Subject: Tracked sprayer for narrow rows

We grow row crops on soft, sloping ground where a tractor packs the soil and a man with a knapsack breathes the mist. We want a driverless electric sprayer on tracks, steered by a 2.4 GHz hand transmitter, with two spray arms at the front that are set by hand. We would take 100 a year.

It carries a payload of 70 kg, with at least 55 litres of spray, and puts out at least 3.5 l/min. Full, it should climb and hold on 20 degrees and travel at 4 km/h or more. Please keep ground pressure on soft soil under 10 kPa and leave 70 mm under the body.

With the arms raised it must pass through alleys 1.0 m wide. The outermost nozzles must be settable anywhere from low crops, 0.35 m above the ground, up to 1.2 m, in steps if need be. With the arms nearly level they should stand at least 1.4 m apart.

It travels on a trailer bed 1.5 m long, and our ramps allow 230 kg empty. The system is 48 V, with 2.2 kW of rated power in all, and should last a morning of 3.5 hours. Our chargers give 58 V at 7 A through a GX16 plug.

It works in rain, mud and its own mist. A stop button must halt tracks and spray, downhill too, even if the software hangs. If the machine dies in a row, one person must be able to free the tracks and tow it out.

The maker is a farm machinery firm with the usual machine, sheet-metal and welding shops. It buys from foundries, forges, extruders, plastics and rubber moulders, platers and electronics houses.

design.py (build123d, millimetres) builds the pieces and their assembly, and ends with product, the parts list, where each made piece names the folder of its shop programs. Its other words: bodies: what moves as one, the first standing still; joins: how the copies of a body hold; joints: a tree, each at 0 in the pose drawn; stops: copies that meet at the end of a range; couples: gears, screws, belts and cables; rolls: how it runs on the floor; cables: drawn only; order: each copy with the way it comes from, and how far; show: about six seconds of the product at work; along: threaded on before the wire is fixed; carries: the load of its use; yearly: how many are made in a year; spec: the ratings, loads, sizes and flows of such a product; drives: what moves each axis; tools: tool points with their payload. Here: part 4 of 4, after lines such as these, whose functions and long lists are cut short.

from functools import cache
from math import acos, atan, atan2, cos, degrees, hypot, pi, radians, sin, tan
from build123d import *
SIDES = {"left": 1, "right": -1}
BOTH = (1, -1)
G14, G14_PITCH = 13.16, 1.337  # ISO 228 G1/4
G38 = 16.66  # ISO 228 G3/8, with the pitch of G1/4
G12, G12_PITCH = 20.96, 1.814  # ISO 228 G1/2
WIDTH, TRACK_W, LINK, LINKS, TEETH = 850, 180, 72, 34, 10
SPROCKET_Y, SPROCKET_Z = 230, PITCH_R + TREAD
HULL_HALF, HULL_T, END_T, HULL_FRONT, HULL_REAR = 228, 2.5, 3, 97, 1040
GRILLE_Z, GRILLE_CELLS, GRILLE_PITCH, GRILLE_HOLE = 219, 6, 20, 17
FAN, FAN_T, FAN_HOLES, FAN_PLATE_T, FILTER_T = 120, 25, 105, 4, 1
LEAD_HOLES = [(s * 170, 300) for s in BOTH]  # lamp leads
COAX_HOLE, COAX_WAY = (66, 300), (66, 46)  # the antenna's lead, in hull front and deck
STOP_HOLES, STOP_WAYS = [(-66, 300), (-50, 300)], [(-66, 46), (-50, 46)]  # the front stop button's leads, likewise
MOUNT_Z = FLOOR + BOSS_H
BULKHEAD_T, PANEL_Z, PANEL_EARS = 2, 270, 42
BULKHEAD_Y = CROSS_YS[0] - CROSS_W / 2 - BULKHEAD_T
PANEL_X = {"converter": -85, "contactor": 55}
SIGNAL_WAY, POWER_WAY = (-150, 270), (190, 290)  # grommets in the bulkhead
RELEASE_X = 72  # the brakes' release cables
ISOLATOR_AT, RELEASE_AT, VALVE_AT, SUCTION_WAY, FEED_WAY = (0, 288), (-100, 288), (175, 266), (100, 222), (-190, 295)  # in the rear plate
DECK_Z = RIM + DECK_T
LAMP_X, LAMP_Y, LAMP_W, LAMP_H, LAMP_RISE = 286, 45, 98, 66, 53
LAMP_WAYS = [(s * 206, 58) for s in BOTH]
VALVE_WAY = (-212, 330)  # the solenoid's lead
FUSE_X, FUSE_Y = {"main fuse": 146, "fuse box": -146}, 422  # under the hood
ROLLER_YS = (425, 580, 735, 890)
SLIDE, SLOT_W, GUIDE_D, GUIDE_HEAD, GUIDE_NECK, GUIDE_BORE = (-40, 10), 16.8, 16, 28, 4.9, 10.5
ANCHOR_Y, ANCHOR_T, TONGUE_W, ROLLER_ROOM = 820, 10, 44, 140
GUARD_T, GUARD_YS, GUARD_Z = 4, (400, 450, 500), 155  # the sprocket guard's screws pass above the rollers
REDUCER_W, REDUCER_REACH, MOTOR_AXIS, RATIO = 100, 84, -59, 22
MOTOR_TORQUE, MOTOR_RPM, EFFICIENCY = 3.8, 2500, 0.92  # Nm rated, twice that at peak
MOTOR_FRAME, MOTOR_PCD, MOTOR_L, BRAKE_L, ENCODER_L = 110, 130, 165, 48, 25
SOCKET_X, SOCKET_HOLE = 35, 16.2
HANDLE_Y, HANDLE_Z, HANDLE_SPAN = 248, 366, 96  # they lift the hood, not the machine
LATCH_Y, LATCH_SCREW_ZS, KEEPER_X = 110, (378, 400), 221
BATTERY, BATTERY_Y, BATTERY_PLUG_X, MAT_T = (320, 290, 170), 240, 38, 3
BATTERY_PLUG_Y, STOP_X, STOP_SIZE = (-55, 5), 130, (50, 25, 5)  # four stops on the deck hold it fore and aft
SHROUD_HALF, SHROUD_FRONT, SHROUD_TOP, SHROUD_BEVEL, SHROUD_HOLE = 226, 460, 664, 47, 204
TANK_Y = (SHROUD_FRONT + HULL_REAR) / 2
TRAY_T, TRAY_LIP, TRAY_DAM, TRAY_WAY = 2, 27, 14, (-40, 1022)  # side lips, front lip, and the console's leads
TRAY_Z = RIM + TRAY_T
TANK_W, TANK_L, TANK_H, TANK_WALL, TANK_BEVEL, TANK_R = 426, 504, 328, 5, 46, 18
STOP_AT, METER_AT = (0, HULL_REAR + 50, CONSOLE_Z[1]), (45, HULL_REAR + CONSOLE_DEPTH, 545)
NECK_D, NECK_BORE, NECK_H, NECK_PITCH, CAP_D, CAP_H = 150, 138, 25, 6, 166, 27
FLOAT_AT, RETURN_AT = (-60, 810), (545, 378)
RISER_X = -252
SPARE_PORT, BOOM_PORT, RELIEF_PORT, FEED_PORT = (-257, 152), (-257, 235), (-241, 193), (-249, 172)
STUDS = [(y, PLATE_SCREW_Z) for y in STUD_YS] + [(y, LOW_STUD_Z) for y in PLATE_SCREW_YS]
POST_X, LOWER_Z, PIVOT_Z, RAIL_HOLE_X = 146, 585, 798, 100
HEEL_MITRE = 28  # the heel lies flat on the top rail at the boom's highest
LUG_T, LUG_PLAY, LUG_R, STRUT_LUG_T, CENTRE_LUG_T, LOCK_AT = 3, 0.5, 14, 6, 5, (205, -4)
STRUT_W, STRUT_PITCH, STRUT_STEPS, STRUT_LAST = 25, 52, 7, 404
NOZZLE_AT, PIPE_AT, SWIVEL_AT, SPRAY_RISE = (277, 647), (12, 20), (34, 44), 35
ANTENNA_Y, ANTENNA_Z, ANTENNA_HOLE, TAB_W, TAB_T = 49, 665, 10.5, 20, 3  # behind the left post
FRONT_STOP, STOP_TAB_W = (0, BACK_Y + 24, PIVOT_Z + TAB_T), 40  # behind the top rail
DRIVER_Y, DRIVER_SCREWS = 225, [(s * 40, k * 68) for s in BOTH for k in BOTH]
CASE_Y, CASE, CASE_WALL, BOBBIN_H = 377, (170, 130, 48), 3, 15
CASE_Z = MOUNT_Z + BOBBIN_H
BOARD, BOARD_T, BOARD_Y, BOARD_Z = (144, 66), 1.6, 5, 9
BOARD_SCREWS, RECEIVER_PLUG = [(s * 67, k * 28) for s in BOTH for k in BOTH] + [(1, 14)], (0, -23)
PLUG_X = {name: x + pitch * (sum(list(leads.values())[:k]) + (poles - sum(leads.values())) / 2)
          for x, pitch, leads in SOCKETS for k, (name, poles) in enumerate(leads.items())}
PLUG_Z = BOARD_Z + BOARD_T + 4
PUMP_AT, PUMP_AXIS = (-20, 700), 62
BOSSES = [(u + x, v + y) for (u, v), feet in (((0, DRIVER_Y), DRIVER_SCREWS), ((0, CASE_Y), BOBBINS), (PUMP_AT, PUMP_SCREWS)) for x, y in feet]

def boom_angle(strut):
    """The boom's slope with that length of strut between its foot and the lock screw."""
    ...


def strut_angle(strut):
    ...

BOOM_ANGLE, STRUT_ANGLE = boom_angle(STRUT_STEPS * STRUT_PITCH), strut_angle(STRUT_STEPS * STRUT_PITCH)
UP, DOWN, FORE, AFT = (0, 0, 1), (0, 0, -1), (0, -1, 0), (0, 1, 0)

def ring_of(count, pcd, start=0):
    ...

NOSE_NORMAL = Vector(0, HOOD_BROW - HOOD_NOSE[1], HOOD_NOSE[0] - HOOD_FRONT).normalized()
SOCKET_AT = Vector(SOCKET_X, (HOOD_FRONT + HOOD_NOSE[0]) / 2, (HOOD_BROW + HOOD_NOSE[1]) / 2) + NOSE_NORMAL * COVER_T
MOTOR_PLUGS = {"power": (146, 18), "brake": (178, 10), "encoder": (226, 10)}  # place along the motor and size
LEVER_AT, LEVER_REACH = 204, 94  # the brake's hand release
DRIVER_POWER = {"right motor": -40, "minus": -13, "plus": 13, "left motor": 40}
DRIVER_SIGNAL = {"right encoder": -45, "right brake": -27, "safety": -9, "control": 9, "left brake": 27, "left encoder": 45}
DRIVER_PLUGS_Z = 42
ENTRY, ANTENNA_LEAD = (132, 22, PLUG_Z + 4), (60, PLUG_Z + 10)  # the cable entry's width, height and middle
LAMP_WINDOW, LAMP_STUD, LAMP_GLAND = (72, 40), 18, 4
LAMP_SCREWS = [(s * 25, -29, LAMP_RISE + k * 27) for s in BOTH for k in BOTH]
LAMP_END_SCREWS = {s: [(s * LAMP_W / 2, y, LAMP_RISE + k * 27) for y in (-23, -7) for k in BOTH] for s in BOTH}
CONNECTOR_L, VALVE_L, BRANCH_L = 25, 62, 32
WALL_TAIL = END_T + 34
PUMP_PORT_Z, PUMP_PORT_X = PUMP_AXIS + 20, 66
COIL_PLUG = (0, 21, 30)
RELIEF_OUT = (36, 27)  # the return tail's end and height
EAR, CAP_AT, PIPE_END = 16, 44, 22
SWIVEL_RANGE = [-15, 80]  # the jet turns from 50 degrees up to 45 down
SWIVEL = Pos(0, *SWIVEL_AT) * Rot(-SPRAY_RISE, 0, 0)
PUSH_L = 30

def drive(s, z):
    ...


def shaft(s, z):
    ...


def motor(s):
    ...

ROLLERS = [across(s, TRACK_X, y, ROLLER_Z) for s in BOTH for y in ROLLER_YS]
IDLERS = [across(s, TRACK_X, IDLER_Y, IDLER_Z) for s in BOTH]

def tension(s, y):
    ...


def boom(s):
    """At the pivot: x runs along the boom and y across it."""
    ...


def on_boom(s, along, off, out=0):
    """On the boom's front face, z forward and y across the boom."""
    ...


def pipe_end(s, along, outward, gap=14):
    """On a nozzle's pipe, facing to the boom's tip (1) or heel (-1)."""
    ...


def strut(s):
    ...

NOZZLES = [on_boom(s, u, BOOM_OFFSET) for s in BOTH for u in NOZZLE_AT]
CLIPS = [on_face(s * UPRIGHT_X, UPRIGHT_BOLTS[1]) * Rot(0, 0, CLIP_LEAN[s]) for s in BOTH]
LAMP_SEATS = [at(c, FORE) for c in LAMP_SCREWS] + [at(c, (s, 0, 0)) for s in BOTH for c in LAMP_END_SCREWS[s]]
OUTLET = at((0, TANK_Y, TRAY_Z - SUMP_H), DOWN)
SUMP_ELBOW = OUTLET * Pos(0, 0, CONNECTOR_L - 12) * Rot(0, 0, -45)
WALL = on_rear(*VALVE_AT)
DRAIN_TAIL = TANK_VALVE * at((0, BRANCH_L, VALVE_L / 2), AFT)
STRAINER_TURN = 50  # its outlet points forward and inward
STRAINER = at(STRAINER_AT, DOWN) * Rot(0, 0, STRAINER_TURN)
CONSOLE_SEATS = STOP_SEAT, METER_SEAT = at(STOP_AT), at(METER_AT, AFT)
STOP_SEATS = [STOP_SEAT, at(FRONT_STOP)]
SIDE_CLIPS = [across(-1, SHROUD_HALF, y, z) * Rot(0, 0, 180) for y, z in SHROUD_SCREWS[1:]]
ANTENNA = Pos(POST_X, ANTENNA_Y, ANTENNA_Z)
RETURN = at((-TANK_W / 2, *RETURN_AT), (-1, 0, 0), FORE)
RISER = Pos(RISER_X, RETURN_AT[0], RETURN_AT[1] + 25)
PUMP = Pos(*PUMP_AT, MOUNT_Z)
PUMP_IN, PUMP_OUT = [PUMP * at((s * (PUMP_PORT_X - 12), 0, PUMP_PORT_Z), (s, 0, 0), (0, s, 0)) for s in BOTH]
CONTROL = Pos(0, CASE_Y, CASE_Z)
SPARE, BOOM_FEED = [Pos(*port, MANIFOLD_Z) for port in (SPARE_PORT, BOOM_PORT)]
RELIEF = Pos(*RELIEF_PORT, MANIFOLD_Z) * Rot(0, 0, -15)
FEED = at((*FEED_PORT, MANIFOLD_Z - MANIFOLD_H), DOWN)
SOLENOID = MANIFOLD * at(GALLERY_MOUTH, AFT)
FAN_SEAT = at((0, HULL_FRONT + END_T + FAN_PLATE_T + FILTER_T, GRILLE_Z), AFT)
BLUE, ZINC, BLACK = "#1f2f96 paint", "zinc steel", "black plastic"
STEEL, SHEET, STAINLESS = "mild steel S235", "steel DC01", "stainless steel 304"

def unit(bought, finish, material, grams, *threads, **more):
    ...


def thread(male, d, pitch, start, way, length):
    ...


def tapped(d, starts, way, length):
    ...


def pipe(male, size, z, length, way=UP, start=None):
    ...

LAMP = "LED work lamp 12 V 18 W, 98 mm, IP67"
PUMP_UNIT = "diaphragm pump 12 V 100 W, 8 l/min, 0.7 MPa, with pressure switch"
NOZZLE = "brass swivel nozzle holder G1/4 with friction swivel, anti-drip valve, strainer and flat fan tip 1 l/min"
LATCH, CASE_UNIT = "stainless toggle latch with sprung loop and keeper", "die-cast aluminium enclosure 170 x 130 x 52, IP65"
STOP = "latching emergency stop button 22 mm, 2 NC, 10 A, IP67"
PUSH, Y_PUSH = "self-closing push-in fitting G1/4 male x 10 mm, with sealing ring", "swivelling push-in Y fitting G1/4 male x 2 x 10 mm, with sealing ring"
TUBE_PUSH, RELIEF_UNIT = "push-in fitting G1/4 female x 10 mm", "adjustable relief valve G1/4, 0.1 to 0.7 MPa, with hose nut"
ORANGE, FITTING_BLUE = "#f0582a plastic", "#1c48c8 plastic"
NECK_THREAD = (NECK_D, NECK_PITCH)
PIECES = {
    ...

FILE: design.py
    "Cable entry": unit("split snap-in cable entry for 12 leads with their plugs on, IP65", "black rubber", "TPE", 30),
    "Receiver": unit("radio control receiver 2.4 GHz, 5 V, PPM with fail-safe, on its adhesive pad, sold with its hand transmitter", BLACK, "ABS", 16),
    "Bulkhead grommet": unit("rubber grommet 23 x 28 x 2", "black rubber", "rubber EPDM", 3),
    "Hose grommet": unit("rubber grommet 19 x 25 x 3", "black rubber", "rubber EPDM", 2),
    "Tray grommet": unit("rubber grommet 11 x 15 x 2", "black rubber", "rubber EPDM", 1),
    "Feed grommet": unit("rubber grommet 11 x 15 x 3", "black rubber", "rubber EPDM", 1),
    "Lead grommet": unit("sealing grommet 4 x 10 x 3", "black rubber", "rubber EPDM", 1),
    "Stop switch": unit(STOP, "yellow plastic", "PA6", 45, thread(True, 22, 1, (0, 0, 0), DOWN, 14)),
    "Stop button": unit(STOP, "red plastic", "PA6", 15),
    "Isolator": unit("battery isolator switch 48 V 100 A, IP67", "red plastic", "PA6", 120, thread(True, 22, 1, (0, 0, 0), DOWN, 14)),
    "Battery meter": unit("battery meter 48 V, 22 mm panel mount, IP67", BLACK, "PC", 40, thread(True, 22, 1, (0, 0, 0), DOWN, 14)),
    "Brake release": unit("pull handle without a lock, sprung back when let go, with two Bowden cables", "yellow plastic", "PA6", 260, thread(True, 22, 1, (0, 0, 0), DOWN, 14)),
    "Release adjuster": unit("Bowden cable adjuster M8", ZINC, "steel", 10, thread(True, 8, 1.25, (0, 0, 0), DOWN, 10)),
    "Gauge": unit("pressure gauge G1/4, 0 to 1 MPa, 40 mm, glycerine-filled", "stainless steel", STAINLESS, 80, pipe(True, G14, 0, 10, DOWN)),
    "Panel nut": unit("panel nut M22 x 1", BLACK, "PA6", 3, thread(False, 22, 1, (0, 0, 0), UP, 6)),
    "Antenna": unit("whip antenna 2.4 GHz, through-hole, IP67", BLACK, "ASA", 25, thread(True, 10, 1, (0, 0, 0), DOWN, 12)),
    "Antenna nut": unit("panel nut M10 x 1", "nickel", "brass", 3, thread(False, 10, 1, (0, 0, 0), UP, 4)),
    "Battery": unit("lithium iron phosphate battery 48 V 50 Ah with management board, protection, charge fuse, thermistor and two grips", "#30343a plastic", "ABS", 22000),
    "Charge socket": unit("charging socket GX16, 58 V 7 A, with cap", "chrome", "brass", 22, thread(True, 16, 1, (0, 0, 0), DOWN, 9)),
    "Socket nut": unit("panel nut M16 x 1", "nickel", "brass", 2.5, thread(False, 16, 1, (0, 0, 0), UP, 3)),
    "Lamp": unit(LAMP, "black paint", "aluminium", 300, thread(True, 8, 1.25, (0, 0, 0), DOWN, LAMP_STUD), *tapped(3, LAMP_SCREWS, AFT, 8),
                 *[hole for s in BOTH for hole in tapped(3, LAMP_END_SCREWS[s], (-s, 0, 0), 8)]),
    "Lamp screw": unit(LAMP, "stainless steel", STAINLESS, 0.6, thread(True, 3, 0.5, (0, 0, 0), DOWN, 6)),
    "Lamp reflector": unit(LAMP, "#f2a93b plastic", "PC", 20),
    "Lamp lens": unit(LAMP, "clear", "PC", 8),
    "Handle": unit("bow handle 96 mm, M5", "chrome", STAINLESS, 60, *tapped(5, [(s * HANDLE_SPAN / 2, 0, 0) for s in BOTH], UP, 10)),
    "Latch": unit(LATCH, "chrome", STAINLESS, 45, *tapped(4, [(0, z - DECK_Z, 0) for z in LATCH_SCREW_ZS], UP, 6.5)),
    "Latch keeper": unit(LATCH, "chrome", STAINLESS, 8),
    "Hose clip": unit("rubber-lined P-clip 10 mm, for M5 or M6", "black paint", STAINLESS, 5),
    "Filler neck": unit("weld-on threaded tank neck 150 mm", "white plastic", "HDPE", 58, thread(True, *NECK_THREAD, (0, 0, NECK_H), DOWN, 20)),
    "Filler cap": unit("vented tank cap 150 mm with gasket", "#1d1f7a plastic", "PP", 130, thread(False, *NECK_THREAD, (0, 0, 0), UP, CAP_H - 5)),
    "Basket": unit("filler basket strainer 126 mm", "white plastic", "PP", 90),
    "Tank connector": unit("tank connector G1/2", "brass", "brass", 70, pipe(True, G12, -2, CONNECTOR_L + 2)),
    "Wall connector": unit("bulkhead connector G1/2 x 13 with hose nut", "brass", "brass", 110, pipe(True, G12, -END_T, CONNECTOR_L + END_T)),
    "Tank seal": unit("flat seal 21 x 36 x 2", "black rubber", "rubber EPDM", 2),
    "Connector nut": unit("back nut G1/2", "brass", "brass", 14, pipe(False, G12, 0, 6)),
    "Float switch": unit("float level switch M10 with seal, 12 V 0.5 A", "white plastic", "PP", 15, thread(True, 10, 1.5, (0, 0, -2), UP, 14)),
    "Ball valve": unit("three-way ball valve G1/2, T-port", "brass", "brass", 280, pipe(False, G12, 0, 13), pipe(False, G12, VALVE_L, 13, DOWN),
                       pipe(False, G12, 0, 13, FORE, (0, BRANCH_L, VALVE_L / 2))),
    "Strainer": unit("suction strainer G1/2, 50 mesh, with union inlet and hose nut", "grey plastic", "PP", 90, pipe(True, G12, 0, 11, DOWN)),
    **{name: unit("elbow G1/2 male and female", "brass", "brass", 90, pipe(False, G12, 0, 13), pipe(True, G12, 0, 18, FORE, (0, 36, 24)))
       for name in ("Return elbow", "Strainer elbow")},
    "Check valve": unit("check valve G1/2", "brass", "brass", 150, pipe(False, G12, 0, 13), pipe(False, G12, 62, 13, DOWN)),
    "Hose tail": unit("hose tail G1/2 x 13 with ferrule", "nickel", "brass", 55, pipe(True, G12, 0, 11, DOWN)),
    "Pump motor": unit(PUMP_UNIT, "white paint", "steel", 1500),
    "Pump head": unit(PUMP_UNIT, ORANGE, "PP", 450, *[pipe(True, G12, 0, 14, (-s, 0, 0), (s * PUMP_PORT_X, 0, PUMP_PORT_Z)) for s in BOTH]),
    "Pump feet": unit(PUMP_UNIT, "black rubber", "rubber NR", 60),
    "Suction elbow": unit("swivel elbow G1/2 x 13 with hose nut", BLACK, "PP", 20, pipe(False, G12, 0, 13)),
    "Pump elbow": unit("swivel elbow G1/2 x 10 mm push-in", BLACK, "PP", 20, pipe(False, G12, 0, 13)),
    "Solenoid valve": unit("cartridge solenoid valve G3/8, normally closed, 12 V 8 W, 1 MPa, IP65", "brass", "brass", 220, pipe(True, G38, 0, 10, DOWN)),
    "Push fitting": unit(PUSH, "brass", "brass", 22, pipe(True, G14, 0, 10, DOWN)),
    "Push collar": unit(PUSH, FITTING_BLUE, "acetal (POM)", 1),
    "Y fitting": unit(Y_PUSH, "brass", "brass", 45, pipe(True, G14, 0, 10, DOWN)),
    "Y collar": unit(Y_PUSH, FITTING_BLUE, "acetal (POM)", 1),
    "Relief valve": unit(RELIEF_UNIT, "brass", "brass", 140, pipe(True, G14, 0, 10, DOWN)),
    "Relief knob": unit(RELIEF_UNIT, ORANGE, "PP", 8),
    "Nozzle body": unit(NOZZLE, "brass", "brass", 120, *[pipe(True, G14, 0, 9, (-s, 0, 0), (s * PIPE_END, *PIPE_AT)) for s in BOTH], *tapped(5, [(0, EAR, 0)], UP, 6)),
    "Nozzle cap": unit(NOZZLE, ORANGE, "PP", 8),
    "Nozzle head": unit(NOZZLE, "brass", "brass", 45),
    "Nozzle tip": unit(NOZZLE, FITTING_BLUE, "acetal (POM)", 1),
    "Nozzle clamp": unit("back clamp for the nozzle holder, 25 mm boom", "brass", "brass", 25, *tapped(5, [(0, -EAR, 0)], UP, 5)),
    "Tube fitting": unit(TUBE_PUSH, "brass", "brass", 28, pipe(False, G14, 0, 10)),
    "Tube collar": unit(TUBE_PUSH, FITTING_BLUE, "acetal (POM)", 1),
    "Boom cock": unit("mini ball cock G1/4 female x 10 mm hose", "brass", "brass", 50, pipe(False, G14, 0, 10)),
    "End cap": unit("cap G1/4", BLACK, "PP", 4, pipe(False, G14, 0, 10)),
}


def copies(name, last, first=1):
    return [f"{name}-{k}" for k in range(first, last + 1)]


def share(name, each, i):
    """The copies that belong to side, wheel or nozzle number i (from 0), of which each has that many."""
    return copies(name, each * (i + 1), each * i + 1)


def shares(i, counts):
    return [c for name, each in counts.items() for c in share(name, each, i)]


def joined(how, *pairs):
    return [[a, b, how] for some, b in pairs for a in ([some] if isinstance(some, str) else some)]


def put(names, way, travel):
    return {"put": [names] if isinstance(names, str) else names, "from": list(way), "travel": travel}


def steer(names, *path):
    return {"put": [names] if isinstance(names, str) else names, "path": [list(move) for move in path]}


def first(*names):
    return {"put": list(names)}


def group(name, *steps):
    return {"group": name, "steps": list(steps)}


def spot(place, *offset):
    return [round(v, 3) for v in (place * Pos(*offset or (0, 0, 0))).position]


def way_of(place, *axis):
    return [round(v, 6) for v in (place * Pos(*axis or UP)).position - place.position]


def hinge(name, on, place, axis, **more):
    return {"name": name, "type": "hinge", "on": on, "moves": name, "at": spot(place), "axis": list(axis), **more}


X, LEFT, RIGHT = (1, 0, 0), (1, 0, 0), (-1, 0, 0)
LOCK_OUT = 13 * 360  # turns the lock screw clear of lug and strut
BOOM_RANGE = [-98.9, round(90 - HEEL_MITRE - BOOM_ANGLE, 1)]  # unlocked, it folds down as far as the lamp
STRUT_RANGE, STRUT_ASIDE = [-104.9, 21.7], 8  # from the deck's wing to the pivot lug; swung aside, it lets the nozzle pass
RATED = round(MOTOR_TORQUE * RATIO * EFFICIENCY)  # Nm at each sprocket; a 20 degree climb with a full tank takes 68
BODIES, JOINTS, COUPLES, STOPS, JOINS, DRIVES = {"chassis": ["Hull tub-1"]}, [], [], [], [], []
RUNNING_GEAR, TRACK_DRIVES, FIT_TRACKS, FIT_BOOMS = [], [], [], []

for i, (side, s) in enumerate(SIDES.items()):
    n, out, inward = i + 1, (s, 0, 0), (-s, 0, 0)
    sprocket, rotor, fork, idler, tensioner = (f"{side} {name}" for name in ("sprocket", "rotor", "fork", "idler", "tensioner"))
    track, frame = f"Track-{n}", f"Track frame-{n}"

    # track drive: motor, reducer, shaft in its housing, sprocket
    BODIES[sprocket] = shares(i, {"Output shaft": 1, "Bearing spacer": 1, "Shaft bearing inner": 2, "Sprocket key": 1, "Reducer key": 1, "Reducer output": 1,
                                  "Sprocket hub": 1, "Sprocket": 1, "Sprocket screw": 6, "End washer": 2, "End bolt": 2})
    BODIES[rotor] = shares(i, {"Motor shaft": 1, "Reducer input": 1})
    JOINTS += [hinge(sprocket, "chassis", drive(s, 0), X), hinge(rotor, "chassis", motor(s), AFT)]
    COUPLES += [{"follows": rotor, "drive": sprocket, "ratio": s * RATIO, "between": [f"Reducer input-{n}", f"Reducer output-{n}"], "unit": True}]
    DRIVES += [{"joint": sprocket, "by": [f"Motor-{n}", f"Motor shaft-{n}"], "rated": RATED, "peak": 2 * RATED, "speed": MOTOR_RPM / RATIO * 6, "brake": True}]
    inner, outer = share("Shaft bearing inner", 2, i), share("Shaft bearing outer", 2, i)
    JOINS += joined("press", (inner, f"Output shaft-{n}"), (outer + [f"Shaft seal-{n}"], f"Output housing-{n}"))
    JOINS += joined("press", (f"Motor shaft-{n}", f"Reducer input-{n}"))
    washers, bolts = share("End washer", 2, i), share("End bolt", 2, i)
    TRACK_DRIVES += [
        group(f"{side} gear motor", first(*shares(i, {"Reducer": 1, "Reducer output": 1, "Reducer input": 1})),
              put(shares(i, {"Motor": 1, "Motor shaft": 1, "Motor brake": 1, "Motor encoder": 1}), AFT, 60), put(share("Motor screw", 4, i), AFT, 260)),
        group(f"{side} output", first(f"Output housing-{n}"), put([inner[0], outer[0]], out, 40), put(f"Shaft seal-{n}", out, 20), put(f"Output shaft-{n}", out, 200),
              put(f"Bearing spacer-{n}", inward, 180), put([inner[1], outer[1]], inward, 130),
              put(shares(i, {"Reducer key": 1, "Sprocket key": 1}), way_of(shaft(s, 0), 1, 0, 0), 60)),
        steer(f"@{side} gear motor", (-s * 46, 0, 0), (0, 0, 260)), put(f"@{side} output", out, 130), put(share("Housing screw", 4, i), out, 130),
        steer(washers[1], (-s * 10, 0, 0), (0, 0, 200)), steer(bolts[1], (-s * 35, 0, 0), (0, 0, 200)),
        group(f"{side} drive wheel", first(f"Sprocket hub-{n}"), put(f"Sprocket-{n}", out, 40), put(share("Sprocket screw", 6, i), out, 40)),
        put(f"@{side} drive wheel", out, 60), put(washers[0], out, 20), put(bolts[0], out, 40)]

    # track frame with its rollers, and the idler in a fork that a screw pushes back; the screw bears on a spring, which gives way to a stone
    cheeks, bridge, fork_nut, anchor = share("Fork cheek", 2, i), f"Fork bridge-{n}", f"Fork nut-{n}", f"Tension anchor-{n}"
    JOINS += joined("weld", (share("Frame pad", 2, i) + [anchor], frame), (cheeks + [fork_nut], bridge))
    JOINS += joined("press", (share("Guard nut", len(GUARD_YS), i), frame))
    JOINS += joined("glue", (f"Thrust nut-{n}", f"Tension screw-{n}"))  # thread locker
    wheel_groups, fit_wheels = [], []
    for k in [*range(len(ROLLER_YS) * i, len(ROLLER_YS) * n), len(ROLLERS) + i]:
        is_idler = k >= len(ROLLERS)
        name = idler if is_idler else f"{side} roller {k % len(ROLLER_YS) + 1}"
        hub, axle = (f"Idler hub-{n}", f"Idler axle-{n}") if is_idler else (f"Roller-{k + 1}", f"Roller axle-{k + 1}")
        inner, outer, seals, spacers = (share(f"Wheel {part}", 2, k) for part in ("bearing inner", "bearing outer", "seal", "spacer"))
        BODIES[name] = [hub, *outer, *seals]
        JOINS += joined("press", (inner, axle), (outer + seals, hub))
        steps = [first(hub), put([inner[0], outer[0]], out, 30), put(axle, inward, 120), put([inner[1], outer[1]], inward, 40),
                 put(spacers[0], out, 20), put(spacers[1], inward, 20), put(seals[0], out, 20), put(seals[1], inward, 20)]
        if is_idler:
            BODIES[fork] = [*cheeks, bridge, fork_nut, axle, *inner, *spacers, *shares(i, {"Guide bush": 2, "Idler bolt": 2})]
            BODIES[idler] += shares(i, {"Idler wheel": 1, "Idler screw": 4})
            JOINTS += [{"name": fork, "type": "slide", "on": "chassis", "moves": fork, "at": spot(IDLERS[i]), "axis": list(AFT), "range": list(SLIDE)}]
            steps += [put(f"Idler wheel-{n}", out, 70), put(share("Idler screw", 4, i), out, 60)]
        else:
            bolts = share("Roller bolt", 2, k)
            fit_wheels += [put("@" + name, DOWN, 100), put(bolts[0], out, 30), put(bolts[1], inward, 30)]
        JOINTS += [hinge(name, fork if is_idler else "chassis", (ROLLERS + IDLERS)[k], X)]
        COUPLES += [{"follows": name, "drive": sprocket, "between": [f"Idler wheel-{n}" if is_idler else hub, f"Sprocket-{n}"], "belt": track}]
        wheel_groups += [group(name, *steps)]
    BODIES[tensioner] = shares(i, {"Tension screw": 1, "Thrust nut": 1})
    JOINTS += [hinge(tensioner, "chassis", tension(s, ANCHOR_Y), FORE, range=[v * 360 / 2 for v in SLIDE])]
    COUPLES += [{"follows": fork, "drive": tensioner, "ratio": 2 / 360, "between": [fork_nut, f"Tension screw-{n}"]}]
    bushes, bolts = share("Guide bush", 2, i), share("Idler bolt", 2, i)
    STOPS += [{"joint": fork, "at": end, "between": [bushes[0], frame]} for end in SLIDE]
    washers = share("Tension washer", 2, i)
    RUNNING_GEAR += [
        group(f"{side} frame", first(frame), put(share("Frame pad", 2, i), DOWN, 120), put(anchor, DOWN, 120),
              steer(share("Guard nut", len(GUARD_YS), i), (-s * 20, 0, 0), (0, 0, -120))),
        group(fork, first(bridge), put(cheeks[0], out, 20), put(cheeks[1], inward, 20), put(fork_nut, FORE, 20)), *wheel_groups,
        group(tensioner, first(f"Tension screw-{n}"), put(washers[0], AFT, 160)),
        group(f"{side} running gear", first(f"@{side} frame"), steer("@" + tensioner, (0, -150, 0), (0, 0, -110)),
              *[steer(name, (0, 140, 0), (0, 0, -110)) for name in (f"Recoil spring-{n}", washers[1], f"Thrust nut-{n}")], put("@" + fork, AFT, 240), put("@" + idler, AFT, 160),
              put(bushes[0], out, 20), put(bushes[1], inward, 20), put(bolts[0], out, 40), put(bolts[1], inward, 40), *fit_wheels),
        put(f"@{side} running gear", out, 140), put(share("Frame screw", 4, i), UP, 60)]
    FIT_TRACKS += [{"put": [track], "in_place": "wound"}]  # wound on by turning the sprocket, with the idler drawn in
    FIT_TRACKS += [put(f"Sprocket guard-{n}", out, 60), put(share("Guard screw", len(GUARD_YS), i), out, 60)]

    # Boom, held by its strut. The strut swings on its foot; the lock screw in the boom's lug picks a hole, and the spare length stands out past the boom.
    # Its holes give 61, 32, -12, -29, -45 and -60 degrees; for 8 degrees, where its end would meet the nozzle, the foot screw takes the second hole.
    arm, stay, lock = f"{side} boom", f"{side} strut", f"{side} lock"
    tube, lugs, shims = f"Boom-{n}", share("Pivot lug", 2, i), share("Lug shim", 2, i)
    fittings, collars = share("Tube fitting", 2, i), share("Tube collar", 2, i)
    inlet = ["Boom cock-1"] if s > 0 else ["Tube fitting-5", "Tube collar-5"]
    BODIES[arm] = [tube, *lugs, *shims, *fittings, *collars, *inlet, *shares(i, {"Strut lug": 1, "Nozzle body": 2, "Nozzle cap": 2,
                                                                       "Nozzle clamp": 2, "Clamp screw": 4, "End cap": 1, "Link tube": 1})]
    BODIES[stay], BODIES[lock] = [f"Strut-{n}"], [f"Lock screw-{n}"]
    held = [f"Lock screw-{n}", f"Strut-{n}"]
    JOINTS += [hinge(arm, "chassis", boom(s), (0, -s, 0), range=BOOM_RANGE, after={lock: LOCK_OUT, stay: STRUT_ASIDE}, holds_by=held),
               hinge(stay, "chassis", strut(s), (0, -s, 0), range=STRUT_RANGE, after={lock: LOCK_OUT}, holds_by=held),
               {"name": lock, "type": "screw", "on": arm, "moves": lock, "at": spot(on_boom(s, *LOCK_AT)), "axis": list(FORE), "pitch": 1,
                "range": [0, LOCK_OUT], "comes_out": True}]
    STOPS += [{"joint": arm, "at": end, "between": [tube, stop]} for end, stop in zip(BOOM_RANGE, (f"Lamp-{n}", "Top rail-1"))]
    STOPS += [{"joint": stay, "at": end, "between": [f"Strut-{n}", stop]} for end, stop in zip(STRUT_RANGE, ("Deck-1", lugs[s < 0]))]
    JOINS += joined("weld", (shims + [f"Strut lug-{n}"], tube), *zip(lugs, shims), (f"Lock bush-{n}", "Lower rail-1")) + joined("press", (f"Pivot sleeve-{n}", "Top rail-1"))
    nozzles = []
    for k, where in enumerate(("inner", "outer"), 2 * i):
        name, place = f"{side} {where} nozzle", NOZZLES[k] * SWIVEL
        BODIES[name] = shares(k, {"Nozzle head": 1, "Nozzle tip": 1})
        JOINTS += [hinge(name, arm, place, way_of(place, *X), range=SWIVEL_RANGE, holds_by=[f"Nozzle head-{k + 1}", f"Nozzle body-{k + 1}"])]
        STOPS += [{"joint": name, "at": end, "between": [f"Nozzle head-{k + 1}", f"Nozzle body-{k + 1}"]} for end in SWIVEL_RANGE]
        nozzles += [shares(k, {"Nozzle body": 1, "Nozzle cap": 1, "Nozzle head": 1, "Nozzle tip": 1})]
    tipward, heelward, under = way_of(boom(s), *X), way_of(boom(s), -1, 0, 0), way_of(boom(s), 0, -1, 0)
    washers, screws = share("Pivot washer", 2, i), share("Clamp screw", 4, i)
    FIT_BOOMS += [
        group(f"{side} boom tube", first(tube), put(shims, under, 20), put(lugs, under, 20), put(f"Strut lug-{n}", under, 20)),
        group(f"{side} spray line", first(*nozzles[0]), put(inlet, heelward, 20), put([fittings[0], collars[0]], tipward, 20), put(f"Link tube-{n}", tipward, 30),
              put([fittings[1], collars[1]], tipward, 30), put(nozzles[1], tipward, 20), put(f"End cap-{n}", tipward, 20)),
        put(f"@{side} boom tube", UP, 60), put(share("Friction washer", 2, i), out, 40), put(f"Pivot sleeve-{n}", AFT, 45),
        put(washers[0], FORE, 20), put(f"Pivot bolt-{n}", FORE, 60), put(washers[1], AFT, 25),
        put(f"Pivot nut-{n}", AFT, 25), put(f"Strut-{n}", FORE, 30), put(f"Strut screw-{n}", FORE, 50), put(f"Strut nut-{n}", AFT, 15), put(f"Lock screw-{n}", FORE, 30),
        put(f"@{side} spray line", FORE, 40), put(share("Nozzle clamp", 2, i), AFT, 30), put(screws[::2], AFT, 50), put(screws[1::2], FORE, 70)]

BODIES["filler cap"], BODIES["stop button"], BODIES["front stop button"] = ["Filler cap-1"], ["Stop button-1"], ["Stop button-2"]
JOINTS += [{"name": "filler cap", "type": "screw", "on": "chassis", "moves": "filler cap", "at": [0, TANK_Y, SHROUD_TOP], "axis": list(UP), "pitch": NECK_PITCH,
            "range": [0, 1440], "comes_out": True},
           *[{"name": name, "type": "slide", "on": "chassis", "moves": name, "at": spot(seat), "axis": list(DOWN), "range": [0, 4],
            "holds_by": [f"Stop button-{k}", f"Stop switch-{k}"]} for k, (name, seat) in enumerate(zip(("stop button", "front stop button"), STOP_SEATS), 1)]]

# MIG seams on hull and frames, TIG on the covers, which are ground flush
JOINS += joined("weld", (["Hull front-1", "Hull rear-1", "Bulkhead-1", *copies("Drive doubler", 2), *copies("Cross member", 2)], "Hull tub-1"),
                *[(copies("Stringer", 2), plate) for plate in ("Hull tub-1", "Hull front-1", "Bulkhead-1")], *zip(copies("Stringer", 2), copies("Drive doubler", 2)),
                (copies("Floor boss", len(BOSSES)) + copies("Outrigger", 2), "Hull tub-1"), (copies("Outrigger", 2), "Hull front-1"), ("Tow eye-1", "Hull rear-1"),
                (["Gutter-1", *copies("Battery stop", 4)], "Deck-1"), (copies("Tray rib", 2), "Tank tray-1"), (["Hood left-1", "Hood right-1", "Hood box-1"], "Hood top-1"),
                (["Shroud end-1", "Shroud back-1"], "Shroud-1"), ("Console-1", "Shroud back-1"), (copies("Upright", 2), "Foot bar-1"),
                ([*copies("Stub", 2), *copies("Post", 2), "Centre lug-1"], "Lower rail-1"), (copies("Post", 2), "Top rail-1"), ("Antenna tab-1", "Post-1"), ("Stop tab-1", "Top rail-1"))
JOINS += joined("press", (copies("Rim nut", 12), "Hull tub-1"), (copies("Hatch nut", 6), "Hull rear-1"), (copies("Deck nut", 4) + copies("Fuse nut", 4), "Deck-1"),
                (copies("Bulkhead nut", 4), "Bulkhead-1"), (copies("Tray nut", 4) + copies("Lip nut", 6), "Tank tray-1"), (copies("Pin nut", 2), "Shroud end-1"))
JOINS += joined("snap", (copies("Bulkhead grommet", 2), "Bulkhead-1"), (["Hose grommet-1", "Feed grommet-1"], "Hull rear-1"), (copies("Lead grommet", 6), "Deck-1"),
                (copies("Lead grommet", 11, 7), "Hull front-1"), ("Tray grommet-1", "Tank tray-1"), ("Cable entry-1", "Control case-1"))
PADS = {**{f"Battery strap-{k + 1}": share("Strap pad", 2, k) for k in range(2)}, **{f"Tank strap-{k + 1}": share("Tank pad", 4, k) for k in range(2)}}
STRAPS = list(PADS)
JOINS += joined("glue", ("Receiver-1", "Control case-1"), ("Battery mat-1", "Deck-1"), *[(pads, name) for name, pads in PADS.items()])  # self-adhesive
JOINS += joined("weld", ("Filler neck-1", "Tank-1")) + joined("rests", ("Basket-1", "Tank-1"))  # the neck is spin-welded

ORDER = [
    group("bulkhead", first("Bulkhead-1"), put(copies("Bulkhead nut", 4), AFT, 20)),
    group("rear", first("Hull rear-1"), put("Tow eye-1", AFT, 20), put(copies("Hatch nut", 6), FORE, 20)),
    *[group(name, first(name), put(PADS[name], DOWN, 20)) for name in STRAPS],
    first("Hull tub-1"), put("@bulkhead", AFT, 470), put(copies("Cross member", 2), LEFT, 700), put(copies("Drive doubler", 2), UP, 240), put(copies("Stringer", 2), FORE, 490),
    put(copies("Floor boss", len(BOSSES)), UP, 250), put("Hull front-1", FORE, 60), put(copies("Outrigger", 2), UP, 20), put("@rear", AFT, 20),
    put(copies("Rim nut", 8), DOWN, 20), *[steer(share("Rim nut", 2, 4 + i), (0, 0, -20), (-s * 60, 0, 0), (0, 0, 60)) for i, s in enumerate(BOTH)],
    put(copies("Bulkhead grommet", 2), FORE, 20), put(["Hose grommet-1", "Feed grommet-1"], AFT, 20), put(copies("Lead grommet", 11, 7), FORE, 20),
    steer(copies("Release adjuster", 2), (0, 90, 0), (0, 0, 200)), steer(copies("Adjuster nut", 2), (0, -30, 0), (0, 0, 200)),
    *RUNNING_GEAR, *TRACK_DRIVES, *FIT_TRACKS,
    group("fan", first("Fan plate-1"), put("Fan filter-1", AFT, 20), put("Fan-1", AFT, 20), put(copies("Fan screw", 4), AFT, 40)),
    steer("@fan", (0, 5, 0), (0, 0, 200)), put(copies("Grille screw", 4), FORE, 20),
    put(["Converter-1", "Contactor-1"], UP, 130), steer(copies("Panel screw", 4), (0, -90, 0), (0, 0, 160)),
    put(["Driver sink-1", "Driver board-1"], UP, 250), put(copies("Driver screw", 4), UP, 250), put(copies("Bobbin", 4), UP, 250),
    group("control box", first("Control case-1"), put("Cable entry-1", AFT, 20), put("Receiver-1", UP, 60)),
    put("@control box", UP, 240), put(copies("Case screw", 4), UP, 240), put("Control board-1", UP, 240), put(copies("Board screw", len(BOARD_SCREWS)), UP, 240),
    put("Control lid-1", UP, 200), put(copies("Lid screw", 4), UP, 200),
    put(["Isolator-1", "Brake release-1"], AFT, 70), steer(copies("Panel nut", 2), (0, -70, 0), (0, 0, 80)),
    steer("Wall connector-1", (0, -40, 0), (0, 0, 100)), put("Connector nut-3", AFT, 30), put("Ball valve-1", AFT, 20), put("Strainer elbow-1", AFT, 20),
    put("Strainer-1", DOWN, 20), put("Hose tail-2", DOWN, 20),
    group("pump", first("Pump motor-1", "Pump head-1", "Pump feet-1"), put("Suction elbow-1", LEFT, 20), put("Pump elbow-1", RIGHT, 20)),
    put("@pump", UP, 250), put(copies("Pump screw", 4), UP, 250),
    group("deck", first("Deck-1"), put("Gutter-1", DOWN, 20), put(copies("Battery stop", 4), UP, 20), put(copies("Deck nut", 4) + copies("Fuse nut", 4), DOWN, 20),
          put(copies("Lead grommet", 6), UP, 20)),
    put("@deck", UP, 40), put(copies("Deck screw", 8), UP, 30), put(["Main fuse-1", "Fuse box-1"], UP, 20), put(copies("Fuse screw", 4), UP, 60),
    group("tank", first("Tank-1"), put("Filler neck-1", UP, 20),
          *[step for k, (place, lift) in enumerate(((OUTLET, (0, 0, 60)), (RETURN, (60, 0, 0))), 1) for step in (
              group(f"connector {k}", first(f"Tank connector-{k}"), put(f"Tank seal-{k}", way_of(place), 40)),
              steer(f"@connector {k}", lift, (-place.position.X - lift[0], TANK_Y - place.position.Y, 0), (0, 0, 400)),
              put(f"Connector nut-{k}", way_of(place), 40))],
          steer("Float switch-1", (0, 0, 60), (-FLOAT_AT[0], TANK_Y - FLOAT_AT[1], 0), (0, 0, 400)), put("Float nut-1", DOWN, 30)),
    group("tray", first("Tank tray-1"), put(copies("Tray nut", 4), DOWN, 20), put(copies("Lip nut", 3), RIGHT, 20), put(copies("Lip nut", 6, 4), LEFT, 20),
          put(copies("Tray rib", 2), DOWN, 20), put("Tray grommet-1", UP, 20), put("@tank", UP, 80), *[put("@" + name, UP, 340) for name in STRAPS[2:]],
          put(copies("Strap screw", 4), UP, 340), put("Suction elbow-2", DOWN, 30)),
    put("@tray", UP, 200), put(copies("Tray screw", 4), UP, 340),
    put("Hatch-1", AFT, 20), put(copies("Hatch screw", 6), AFT, 30),
    group("shroud", first("Shroud-1"), put("Shroud end-1", FORE, 20), put("Shroud back-1", AFT, 20), put("Console-1", AFT, 20),
          put(copies("Pin nut", 2), AFT, 20), put(copies("Hood pin", 2), FORE, 20), put(["Stop switch-1", "Stop button-1"], UP, 60), put("Battery meter-1", AFT, 40),
          steer("Panel nut-3", (0, 0, -50), (0, -100, 0)), put("Panel nut-4", FORE, 110)),
    put("@shroud", UP, 370), put(copies("Hose clip", 4, 3), RIGHT, 20), put(copies("Shroud screw", 3), LEFT, 30), put(copies("Shroud screw", 6, 4), RIGHT, 30),
    put("Return elbow-1", RIGHT, 30), put("Check valve-1", UP, 30), put("Hose tail-1", UP, 30), put("Basket-1", UP, 170), put("Filler cap-1", UP, 40),
    put("Battery mat-1", UP, 60), put("Battery-1", UP, 60), *[put("@" + name, UP, 220) for name in STRAPS[:2]], put(copies("Battery screw", 4), UP, 200),
    group("hood", first("Hood top-1"), put("Hood left-1", LEFT, 60), put("Hood right-1", RIGHT, 60), put("Hood box-1", UP, 50),
          put("Charge socket-1", NOSE_NORMAL, 20), put("Socket nut-1", -NOSE_NORMAL, 20),
          put(["Handle-1", "Latch-1"], LEFT, 20), put(["Handle-2", "Latch-2"], RIGHT, 20), put(copies("Handle screw", 2) + copies("Latch screw", 2), RIGHT, 20),
          put(copies("Handle screw", 4, 3) + copies("Latch screw", 4, 3) + copies("Plate stud", len(STUDS)), LEFT, 30), put(copies("Stud nut", len(STUDS)), RIGHT, 30)),
    steer("@hood", (0, -5, 0), (0, 0, 50), (0, 5, 0), (0, 0, 190)),
    # the relief valve goes in first, while its outlet is free to swing; the Y fitting's head stays put while its hexagon turns
    group("manifold", first("Manifold-1"), put("Solenoid valve-1", AFT, 60), put("Gauge-1", RIGHT, 20), put(["Push fitting-2", "Push collar-2"], DOWN, 20),
          put("Manifold plate-1", UP, 110), put(copies("Plate screw", 2), LEFT, 30), put(["Relief valve-1", "Relief knob-1"], UP, 20),
          put(["Push fitting-1", "Push collar-1"], UP, 20), put(["Y fitting-1", *copies("Y collar", 2)], UP, 20)),
    put("@manifold", RIGHT, 30), steer(copies("Wing nut", 2), (-12, 0, 0), (0, 0, -50), (-100, 0, 0)), put(copies("Wing nut", 4, 3), RIGHT, 30),
    steer("Latch keeper-1", (12, 0, 0), (0, 0, 100)), steer("Latch keeper-2", (-12, 0, 0), (0, 0, 100)), put(copies("Keeper screw", 2), UP, 20),
    *[put(shares(i, {"Lamp": 1, "Lamp reflector": 1, "Lamp lens": 1, "Lamp screw": len(LAMP_SEATS)}), UP, 70) for i in range(2)], put(copies("Lamp nut", 2), DOWN, 30),
    group("foot", first("Foot bar-1"), put(copies("Upright", 2), UP, 20), put("Crush sleeve-1", LEFT, 40), put("Crush sleeve-2", RIGHT, 40)),
    put("@foot", FORE, 50), put(copies("Foot washer", 2), UP, 20), put(copies("Foot bolt", 2), UP, 60),
    group("boom frame", first("Lower rail-1"), put(copies("Stub", 2), DOWN, 20), put(copies("Post", 2) + ["Centre lug-1"], UP, 20), put("Top rail-1", UP, 20),
          put(copies("Lock bush", 2), AFT, 40), put(["Antenna tab-1", "Stop tab-1"], AFT, 20), put("Antenna-1", UP, 20), put("Antenna nut-1", DOWN, 20),
          put(["Stop switch-2", "Stop button-2"], UP, 60), put("Panel nut-5", DOWN, 60)),
    put("@boom frame", UP, 120), put(copies("Hose clip", 2), FORE, 20), put(copies("Upright washer", 4), FORE, 20), put(copies("Upright screw", 4), FORE, 50),
    *FIT_BOOMS]


# ---------------------------------------------------------------- cables and hoses
def run(d, finish, *corners):
    """A cable in straight runs between the corners, with bends of 3.5 diameters."""
    points = [Vector(c) for c in corners]
    ways = [(b - a).normalized() for a, b in zip(points, points[1:])]
    through = [(points[0], ways[0])]
    for corner, a, b in zip(points[1:], ways, ways[1:]):
        back = 3.5 * d * tan(radians(a.get_angle(b) / 2))
        through += [(corner - a * back, a), (corner + b * back, b)]
    through += [(points[-1], ways[-1])]
    through = [now for now, then in zip(through, through[1:]) if (then[0] - now[0]).dot(now[1]) > 0.5] + through[-1:]
    return {"d": d, "finish": finish, "through": [["chassis", [round(v, 2) for v in p], [round(v, 4) for v in w]] for p, w in through]}


def hose(d, finish, *points):
    """A hose that curves through (body, point) or (body, point, direction)."""
    spots = [Vector(p[1]) for p in points]
    ways = [Vector(p[2]) if len(p) > 2 else (spots[k + 1] - spots[k]).normalized() + (spots[k] - spots[k - 1]).normalized() for k, p in enumerate(points)]
    return {"d": d, "finish": finish, "through": [[p[0], [round(v, 2) for v in q], [round(v, 4) for v in w.normalized()]] for p, q, w in zip(points, spots, ways)]}


def from_board(plug, high, *corners):
    """A lead from its plug on the control board, through the cable entry, and up to that height behind the box."""
    x, z = PLUG_X[plug], CASE_Z + PLUG_Z
    return run(4, CORD, (x, CASE_Y + BOARD_Y + BOARD[1] / 2 - 2, z), (x, RISERS_Y, z), (x, RISERS_Y, high), *corners)


def past_bulkhead(way, dx, dz, front, rear=620):
    return (way[0] + dx, front, way[1] + dz), (way[0] + dx, rear, way[1] + dz)


def signal(plug, dx, dz, *corners):
    """A lead from the control board through the bulkhead."""
    return from_board(plug, SIGNAL_WAY[1] + dz, *past_bulkhead(SIGNAL_WAY, dx, dz, RISERS_Y), *corners)


def to_console(dx, dz, place):
    """From behind the bulkhead to the rear, up through the tray at that place in its grommet, and to the console's window."""
    (x, y), z = [a + b for a, b in zip(TRAY_WAY, ring_of(3, 5)[place])], SIGNAL_WAY[1] + dz
    return (SIGNAL_WAY[0] + dx, y - 20 - dx, z), (x, y, z), (x, y, METER_AT[2] - 5 * place)


def to_stop(dx, place):
    x, y, z = STOP_AT
    return (x + dx, y, METER_AT[2] - 5 * place), (x + dx, y, z - 46)


def to_front_stop(k, dx, high):
    """Out through the hull's front, up through the deck behind the right upright, and into the front stop button."""
    (u, v), (x, y, z) = STOP_WAYS[k], FRONT_STOP
    return (u, v, STOP_HOLES[k][1]), (u, v, high), (x + dx, y, high), (x + dx, y, z - 46)


def on_panel(name, dx, dz, out, y):
    """The last straight of a lead, from y into a unit on the bulkhead."""
    return (PANEL_X[name] + dx, y, PANEL_Z + dz), (PANEL_X[name] + dx, BULKHEAD_Y - out, PANEL_Z + dz)


def on_driver(name, high, dy=0):
    x, y = (DRIVER_POWER[name], 47) if name in DRIVER_POWER else (DRIVER_SIGNAL[name], -51)
    return (x, DRIVER_Y + y + dy, high), (x, DRIVER_Y + y + dy, MOUNT_Z + DRIVER_PLUGS_Z)


def on_main_fuse(k, high):
    return (FUSE_X["main fuse"] + k * 22, FUSE_Y, high), (FUSE_X["main fuse"] + k * 22, FUSE_Y, DECK_Z + 30)

def to_fuse_box(x, dy, low):
    """Up through the deck's opening, and into the fuse box's end."""
    y, z = FUSE_Y + dy, DECK_Z + 17
    return (x, y, low), (x, y, z), (FUSE_X["fuse box"] + 34, y, z)


def from_battery(dx, y):
    x, z = BATTERY_PLUG_X + dx, DECK_Z + MAT_T + BATTERY[2] + 17
    return (x, BATTERY_Y + BATTERY_PLUG_Y[1], z), (x, y, z)


def from_motor(s, plug, reach, x, high):
    y = SPROCKET_Y + REDUCER_REACH + MOTOR_PLUGS[plug][0]
    return (motor(s).position.X - s * reach, y, SPROCKET_Z), (s * x, y, SPROCKET_Z), (s * x, y, high)


def lamp_lead(s, droop):
    (x, y), (u, z), high = LAMP_WAYS[s < 0], LEAD_HOLES[s < 0], DECK_Z + LAMP_RISE
    loop = [(x, y, droop), (u, 40, droop), (u, 40, z)] if droop else [(x, y, z), (u, y, z)]
    return [(u, RISERS_Y, z), *loop[::-1], (x, y, high), (s * (LAMP_X - LAMP_W / 2 - LAMP_GLAND), y, high)]


def bowden(s, *corners):
    """From the brake's lever through its adjuster to the release handle."""
    x, (u, z) = s * RELEASE_X, RELEASE_AT
    return run(5, CORD, (x, SPROCKET_Y + REDUCER_REACH + LEVER_AT + 2, SPROCKET_Z), (x, 655, SPROCKET_Z), *corners, (u + 4 * s, 930, z), (u + 4 * s, HULL_REAR - 60, z))


def boom_feed(s, *points):
    """A clear hose from the Y fitting to the boom's inner nozzle. It slides in its clip, so the loop over the manifold is its slack."""
    start, end = BOOM_FEED * Pos(0, s * 8.5, 27), pipe_end(s, NOZZLE_AT[0], -1) * Pos(0, 0, 43 if s > 0 else PUSH_L + 3)
    clip = ("chassis", spot(CLIPS[s < 0], 0, 15, 6.5), way_of(CLIPS[s < 0], *X))
    return hose(10, "clear", ("chassis", spot(start), UP), *[("chassis", p) if p else clip for p in points],
                (f"{'left' if s > 0 else 'right'} boom", spot(end), way_of(end, *DOWN)))


RED, CORD, BRAIDED = "red rubber", "black rubber", "#b9b07c plastic"
RISERS_Y, CHARGE_Z, ISOLATOR_Y, COAX_Z = 486, DECK_Z + MAT_T + 100, HULL_REAR - 44, 280
SIDE_HOSE = spot(SIDE_CLIPS[0], 0, 15, 6.5)
# Supply
#   48 V, 80 A: battery - main fuse - isolator - contactor (precharged) - motor driver; 10 mm2, return straight to the driver.
#   48 V, 10 A: contactor's input - fuse box - converter and battery meter. 58 V, 7 A: charging socket - the battery's charge fuse and management.
#   12 V, 25 A: converter - fuse box - pump relay (15 A) - pump; fuse box (7.5 A) - control board.
#   5 V, 0.2 A: control board - receiver.
# Loads
#   Motors, 25 A and 50 A at peak: driver, 3 x 4 mm2. Brakes and encoders: the driver's outputs and inputs, a lead each.
#   Contactor coil, pump relay and solenoid valve: low-side switches on the control board, all fed through the stop buttons' first contacts, which the board joins in series.
#   Their second contacts, on leads of their own, are joined in series in the driver's plug. They carry the supply of its gate drivers and brake outputs: either button takes the torque off
#   and closes the brakes whatever the firmware does, downhill too. A lost radio link drops drives and spray.
#   Lamps, fan, level switch and the driver's serial line (speeds out; voltage, currents and temperature back): control board, a lead each.
#   The lamps flash for a low tank or battery. The board's green lamp is for service, with the lid off.
# Liquid; no hose enters the electrics bay
#   Sump - three-way valve (or its drain hose) - strainer - pump - manifold - solenoid valve - booms.
#   The relief valve lies ahead of the solenoid, and returns the surplus to the tank's foot: with the spray off, all 8 l/min stir the tank.
CABLES = [
    run(8, RED, *from_battery(5, 300), *on_main_fuse(1, from_battery(0, 0)[0][2])),
    run(8, CORD, *from_battery(-5, 415), (BATTERY_PLUG_X - 5, 415, 265), *on_driver("minus", 265, 2)),
    run(8, RED, *on_main_fuse(-1, 395)[::-1], (64, FUSE_Y, 395), (64, FUSE_Y, POWER_WAY[1] + 3), *past_bulkhead(POWER_WAY, 4.5, 3, FUSE_Y, 900),
        (ISOLATOR_AT[0] + 5, 900, ISOLATOR_AT[1] + 2), (ISOLATOR_AT[0] + 5, ISOLATOR_Y, ISOLATOR_AT[1] + 2)),
    run(8, RED, *on_panel("contactor", 13, -2, 66, 475)[::-1], *past_bulkhead(POWER_WAY, -4.5, -4, 475, 885),
        (ISOLATOR_AT[0] - 5, 885, ISOLATOR_AT[1] - 2), (ISOLATOR_AT[0] - 5, ISOLATOR_Y, ISOLATOR_AT[1] - 2)),
    run(8, RED, *on_panel("contactor", -13, 0, 66, 498)[::-1], (24, 450, 245), *on_driver("plus", 245)),
    run(4, RED, *on_panel("contactor", 13, 4, 66, 496)[::-1], (PANEL_X["contactor"] + 13, 496, 305), (-70, 496, 305), *to_fuse_box(-70, 6, 305)),
    run(4, RED, *on_panel("converter", 15, 24, 34, 500)[::-1], *to_fuse_box(-70, 1, PANEL_Z + 24)),
    run(4, CORD, *on_panel("converter", -15, 24, 34, 340)[::-1], *on_driver("minus", PANEL_Z + 24, -4)),
    run(6, CORD, *on_panel("converter", 10, -24, 34, 500)[::-1], *to_fuse_box(-75, -16, PANEL_Z - 24)),
    *[cable for side, s in SIDES.items() for cable in (
        run(10, CORD, *from_motor(s, "power", MOTOR_FRAME / 2 + 10, 58, 232), *on_driver(f"{side} motor", 232)),
        run(5, CORD, *from_motor(s, "brake", MOTOR_FRAME / 2 + 3, 74, 204), (s * 74, 250, 204), *on_driver(f"{side} brake", 204)),
        run(5, CORD, *from_motor(s, "encoder", 50, 86, 214), (s * 86, 250, 214), *on_driver(f"{side} encoder", 214)))],
    from_board("supply", 250, *to_fuse_box(-35, -4, 250)),
    from_board("pump relay", 238, *to_fuse_box(-30, -9, 238)),
    from_board("contactor", PANEL_Z - 18, *on_panel("contactor", -13, -18, 52, RISERS_Y)),
    from_board("driver", 196, (DRIVER_SIGNAL["control"], 260, 196), *on_driver("control", 196)),
    from_board("fan", 184, (30, 150, 184), (0, 150, GRILLE_Z), spot(FAN_SEAT, 0, 0, FAN_T)),
    from_board("left lamp", 300, *lamp_lead(1, 0)),
    from_board("right lamp", 300, *lamp_lead(-1, 255)),
    from_board("valve", 286, (VALVE_WAY[0], RISERS_Y, 286), (*VALVE_WAY, 286), (*VALVE_WAY, 380), spot(SOLENOID, 0, 60, COIL_PLUG[2]), spot(SOLENOID, *COIL_PLUG)),
    signal("level", 3, 7, (*FLOAT_AT, SIGNAL_WAY[1] + 7), (*FLOAT_AT, TRAY_Z - 12)),
    run(6, CORD, *to_fuse_box(-75, -23, SIGNAL_WAY[1] + 5.5)[::-1], *past_bulkhead(SIGNAL_WAY, -5, 5.5, FUSE_Y - 23, 600), (SIGNAL_WAY[0] - 12, 650, 240),
        (PUMP_AT[0], PUMP_AT[1] - 24, 240), spot(PUMP, 0, -24, PUMP_AXIS + 36)),
    # the console's leads: the stop button's two contacts and the meter; they unplug at the window when the shroud comes off
    signal("stop", 0, -7, *to_console(0, -7, 2), *to_stop(4, 2)),
    run(4, CORD, *on_driver("safety", SIGNAL_WAY[1], 2.2)[::-1], past_bulkhead(SIGNAL_WAY, 0, 0, 220)[0], *to_console(0, 0, 1), *to_stop(-4, 1)),
    # the front stop button's two contacts
    from_board("front stop", 250, (STOP_HOLES[0][0], 180, 250), (STOP_HOLES[0][0], 145, STOP_HOLES[0][1]), *to_front_stop(0, -4, 715)),
    run(4, CORD, *on_driver("safety", STOP_HOLES[1][1], -2.2)[::-1], (STOP_HOLES[1][0], 150, STOP_HOLES[1][1]), *to_front_stop(1, 4, 700)),
    run(4, CORD, *to_fuse_box(-60, 11, SIGNAL_WAY[1])[::-1], past_bulkhead(SIGNAL_WAY, 7, 0, FUSE_Y + 11)[0], *to_console(7, 0, 0),
        spot(METER_SEAT, 0, 0, -50), spot(METER_SEAT, 0, 0, -24)),
    run(4, CORD, *[spot(CONTROL, x, y, ANTENNA_LEAD[1]) for x, y in ((23, -50), (ANTENNA_LEAD[0], -50), (ANTENNA_LEAD[0], 470 - CASE_Y))], (ANTENNA_LEAD[0], 470, COAX_Z),
        (COAX_HOLE[0], 200, COAX_Z), (COAX_HOLE[0], 150, COAX_HOLE[1]), (*COAX_WAY, COAX_HOLE[1]), (*COAX_WAY, LOWER_Z - 18), (POST_X, ANTENNA_Y, LOWER_Z - 18), spot(ANTENNA, 0, 0, -12)),
    bowden(1, (RELEASE_X, 700, 235), (RELEASE_AT[0] + 4, 760, 235)),
    bowden(-1, (-135, 700, SPROCKET_Z), (-135, 750, SPROCKET_Z)),
    run(3, CORD, spot(CONTROL, 0, -50, CASE_WALL + 24), spot(CONTROL, 0, -50, 40), *[spot(CONTROL * Pos(0, BOARD_Y, z), *RECEIVER_PLUG, 0) for z in (40, BOARD_Z + BOARD_T)]),
    run(4, CORD, SOCKET_AT - NOSE_NORMAL * 9, SOCKET_AT - NOSE_NORMAL * 17, (SOCKET_X, 82, 480), (-90, 75, 450), (-90, 75, 360), (SOCKET_X, 75, 360),
        (SOCKET_X, 75, CHARGE_Z), (SOCKET_X, BATTERY_Y - BATTERY[1] / 2 - 4, CHARGE_Z)),  # its loop lets the hood lift clear
    # hoses
    run(18, BRAIDED, spot(SUMP_ELBOW, 36, 0, 29), spot(SUMP_ELBOW, 70, 0, 29), spot(WALL, 0, 0, -115), spot(WALL, 0, 0, -WALL_TAIL)),
    run(18, BRAIDED, spot(STRAINER, 0, 50, 20), spot(STRAINER, 0, (VALVE_AT[0] - SUCTION_WAY[0]) / sin(radians(STRAINER_TURN)), 20), (SUCTION_WAY[0], 835, SUCTION_WAY[1]),
        spot(PUMP_IN, 75, 0, 29), spot(PUMP_IN, 36, 0, 29)),
    run(19, BRAIDED, spot(DRAIN_TAIL, 0, 0, 34), spot(DRAIN_TAIL, 0, 0, 110)),  # drains into a tray on the ground, clear of the machine
    run(10, "clear", spot(PUMP_OUT, -28, 0, 29), spot(PUMP_OUT, -70, 0, 29), (FEED_WAY[0], 840, FEED_WAY[1]), (FEED_WAY[0], HULL_REAR + 40, FEED_WAY[1]),
        (SIDE_HOSE[0], HULL_REAR + 40, SIDE_HOSE[2]), (SIDE_HOSE[0], 700, SIDE_HOSE[2]), (-236, 600, 348), (-236, 150, 336), (*FEED_PORT, 400), spot(FEED, 0, 0, 19)),
    hose(19, BRAIDED, ("chassis", spot(RELIEF, 0, *RELIEF_OUT), way_of(RELIEF, *AFT)), ("chassis", (-238, 330, 517)), ("chassis", (-250, 405, 560)), ("chassis", (RISER_X, 478, 584), AFT),
         ("chassis", spot(RISER, 0, 0, 114), DOWN), ("chassis", spot(RISER, 0, 0, 96), DOWN)),
    boom_feed(-1, (-245, 170, 594), (-226, 90, 580), (-196, 30, 562), (-158, -3, 549), (-118, -7, 543), None, (-50, -8, 620), (-81, -14, 715), (-145, -18, 800), (-206, -17, 870), (-262, -16, 925)),
    boom_feed(1, (-260, 190, 602), (-239, 85, 568), (-200, 20, 546), (-149, -14, 540), (-78, -18, 536), (0, -12, 544), None, (133, -10, 623), (181, -12, 703), (214, -14, 798), (242, -15, 869), (277, -15, 922)),
]

FLOWS = [{"of": "water", "bar": 5, "in": spot(pipe_end(s, NOZZLE_AT[0], -1), 0, 0, 20), "out": spot(NOZZLES[2 * i + 1] * SWIVEL, 0, 0, 20), "bore": 3} for i, s in enumerate(BOTH)] + [
    {"of": "water", "bar": 5, "in": spot(FEED, 0, 0, 10), "out": spot(BOOM_FEED, 0, 0, 8), "bore": 6},
    {"of": "water", "bar": 5, "in": spot(FEED, 0, 0, 10), "out": spot(RELIEF, 0, RELIEF_OUT[0] - 5, RELIEF_OUT[1]), "bore": 6},
    {"of": "water", "bar": 0, "in": spot(OUTLET, 0, 0, -8), "out": spot(SUMP_ELBOW, 31, 0, 29), "bore": 9},
    {"of": "water", "bar": 0, "in": spot(WALL, 0, 0, 5 - WALL_TAIL), "out": spot(STRAINER, 0, 45, 20), "bore": 9}]

LOWER = STRUT_PITCH * (STRUT_STEPS - 2)  # the hole for a low crop
BOOM_DOWN, STRUT_DOWN = boom_angle(LOWER) - BOOM_ANGLE, strut_angle(LOWER) - STRUT_ANGLE


def both(**moves):
    return {f"{side} {name.replace('_', ' ')}": value for side in SIDES for name, value in moves.items()}


product = {
    "name": "Tracked crop-spraying robot",
    "yearly": 100,
    "pieces": PIECES, "bodies": BODIES, "joins": JOINS, "joints": JOINTS, "stops": STOPS, "couples": COUPLES, "drives": DRIVES,
    "rolls": {"along": list(FORE), "wheels": []},
    "tools": [{"on": "Tank-1", "at": [0, TANK_Y, TRAY_Z + TANK_H / 2], "payload_kg": 70}],
    "carries": [{"on": ["Tank-1"], "newtons": 700}],
    "cables": CABLES,
    "order": ORDER,
    "show": [{"move": both(lock=LOCK_OUT), "seconds": 0.4},
             {"move": both(strut=STRUT_ASIDE), "seconds": 0.2},
             {"move": both(boom=BOOM_DOWN, inner_nozzle=70, outer_nozzle=70), "seconds": 1},
             {"move": both(strut=STRUT_DOWN), "seconds": 0.4},
             {"move": both(lock=0), "seconds": 0.4},
             {"light": True, "seconds": 0.3},
             {"move": {**both(sprocket=450), "roll": 450 / 360 * TEETH * LINK}, "seconds": 3.3, "steady": True}],
    "spec": {"grams": 203000, "size": [None, 1240, None], "volts": 48, "watts": 2200, "flows": FLOWS},
}
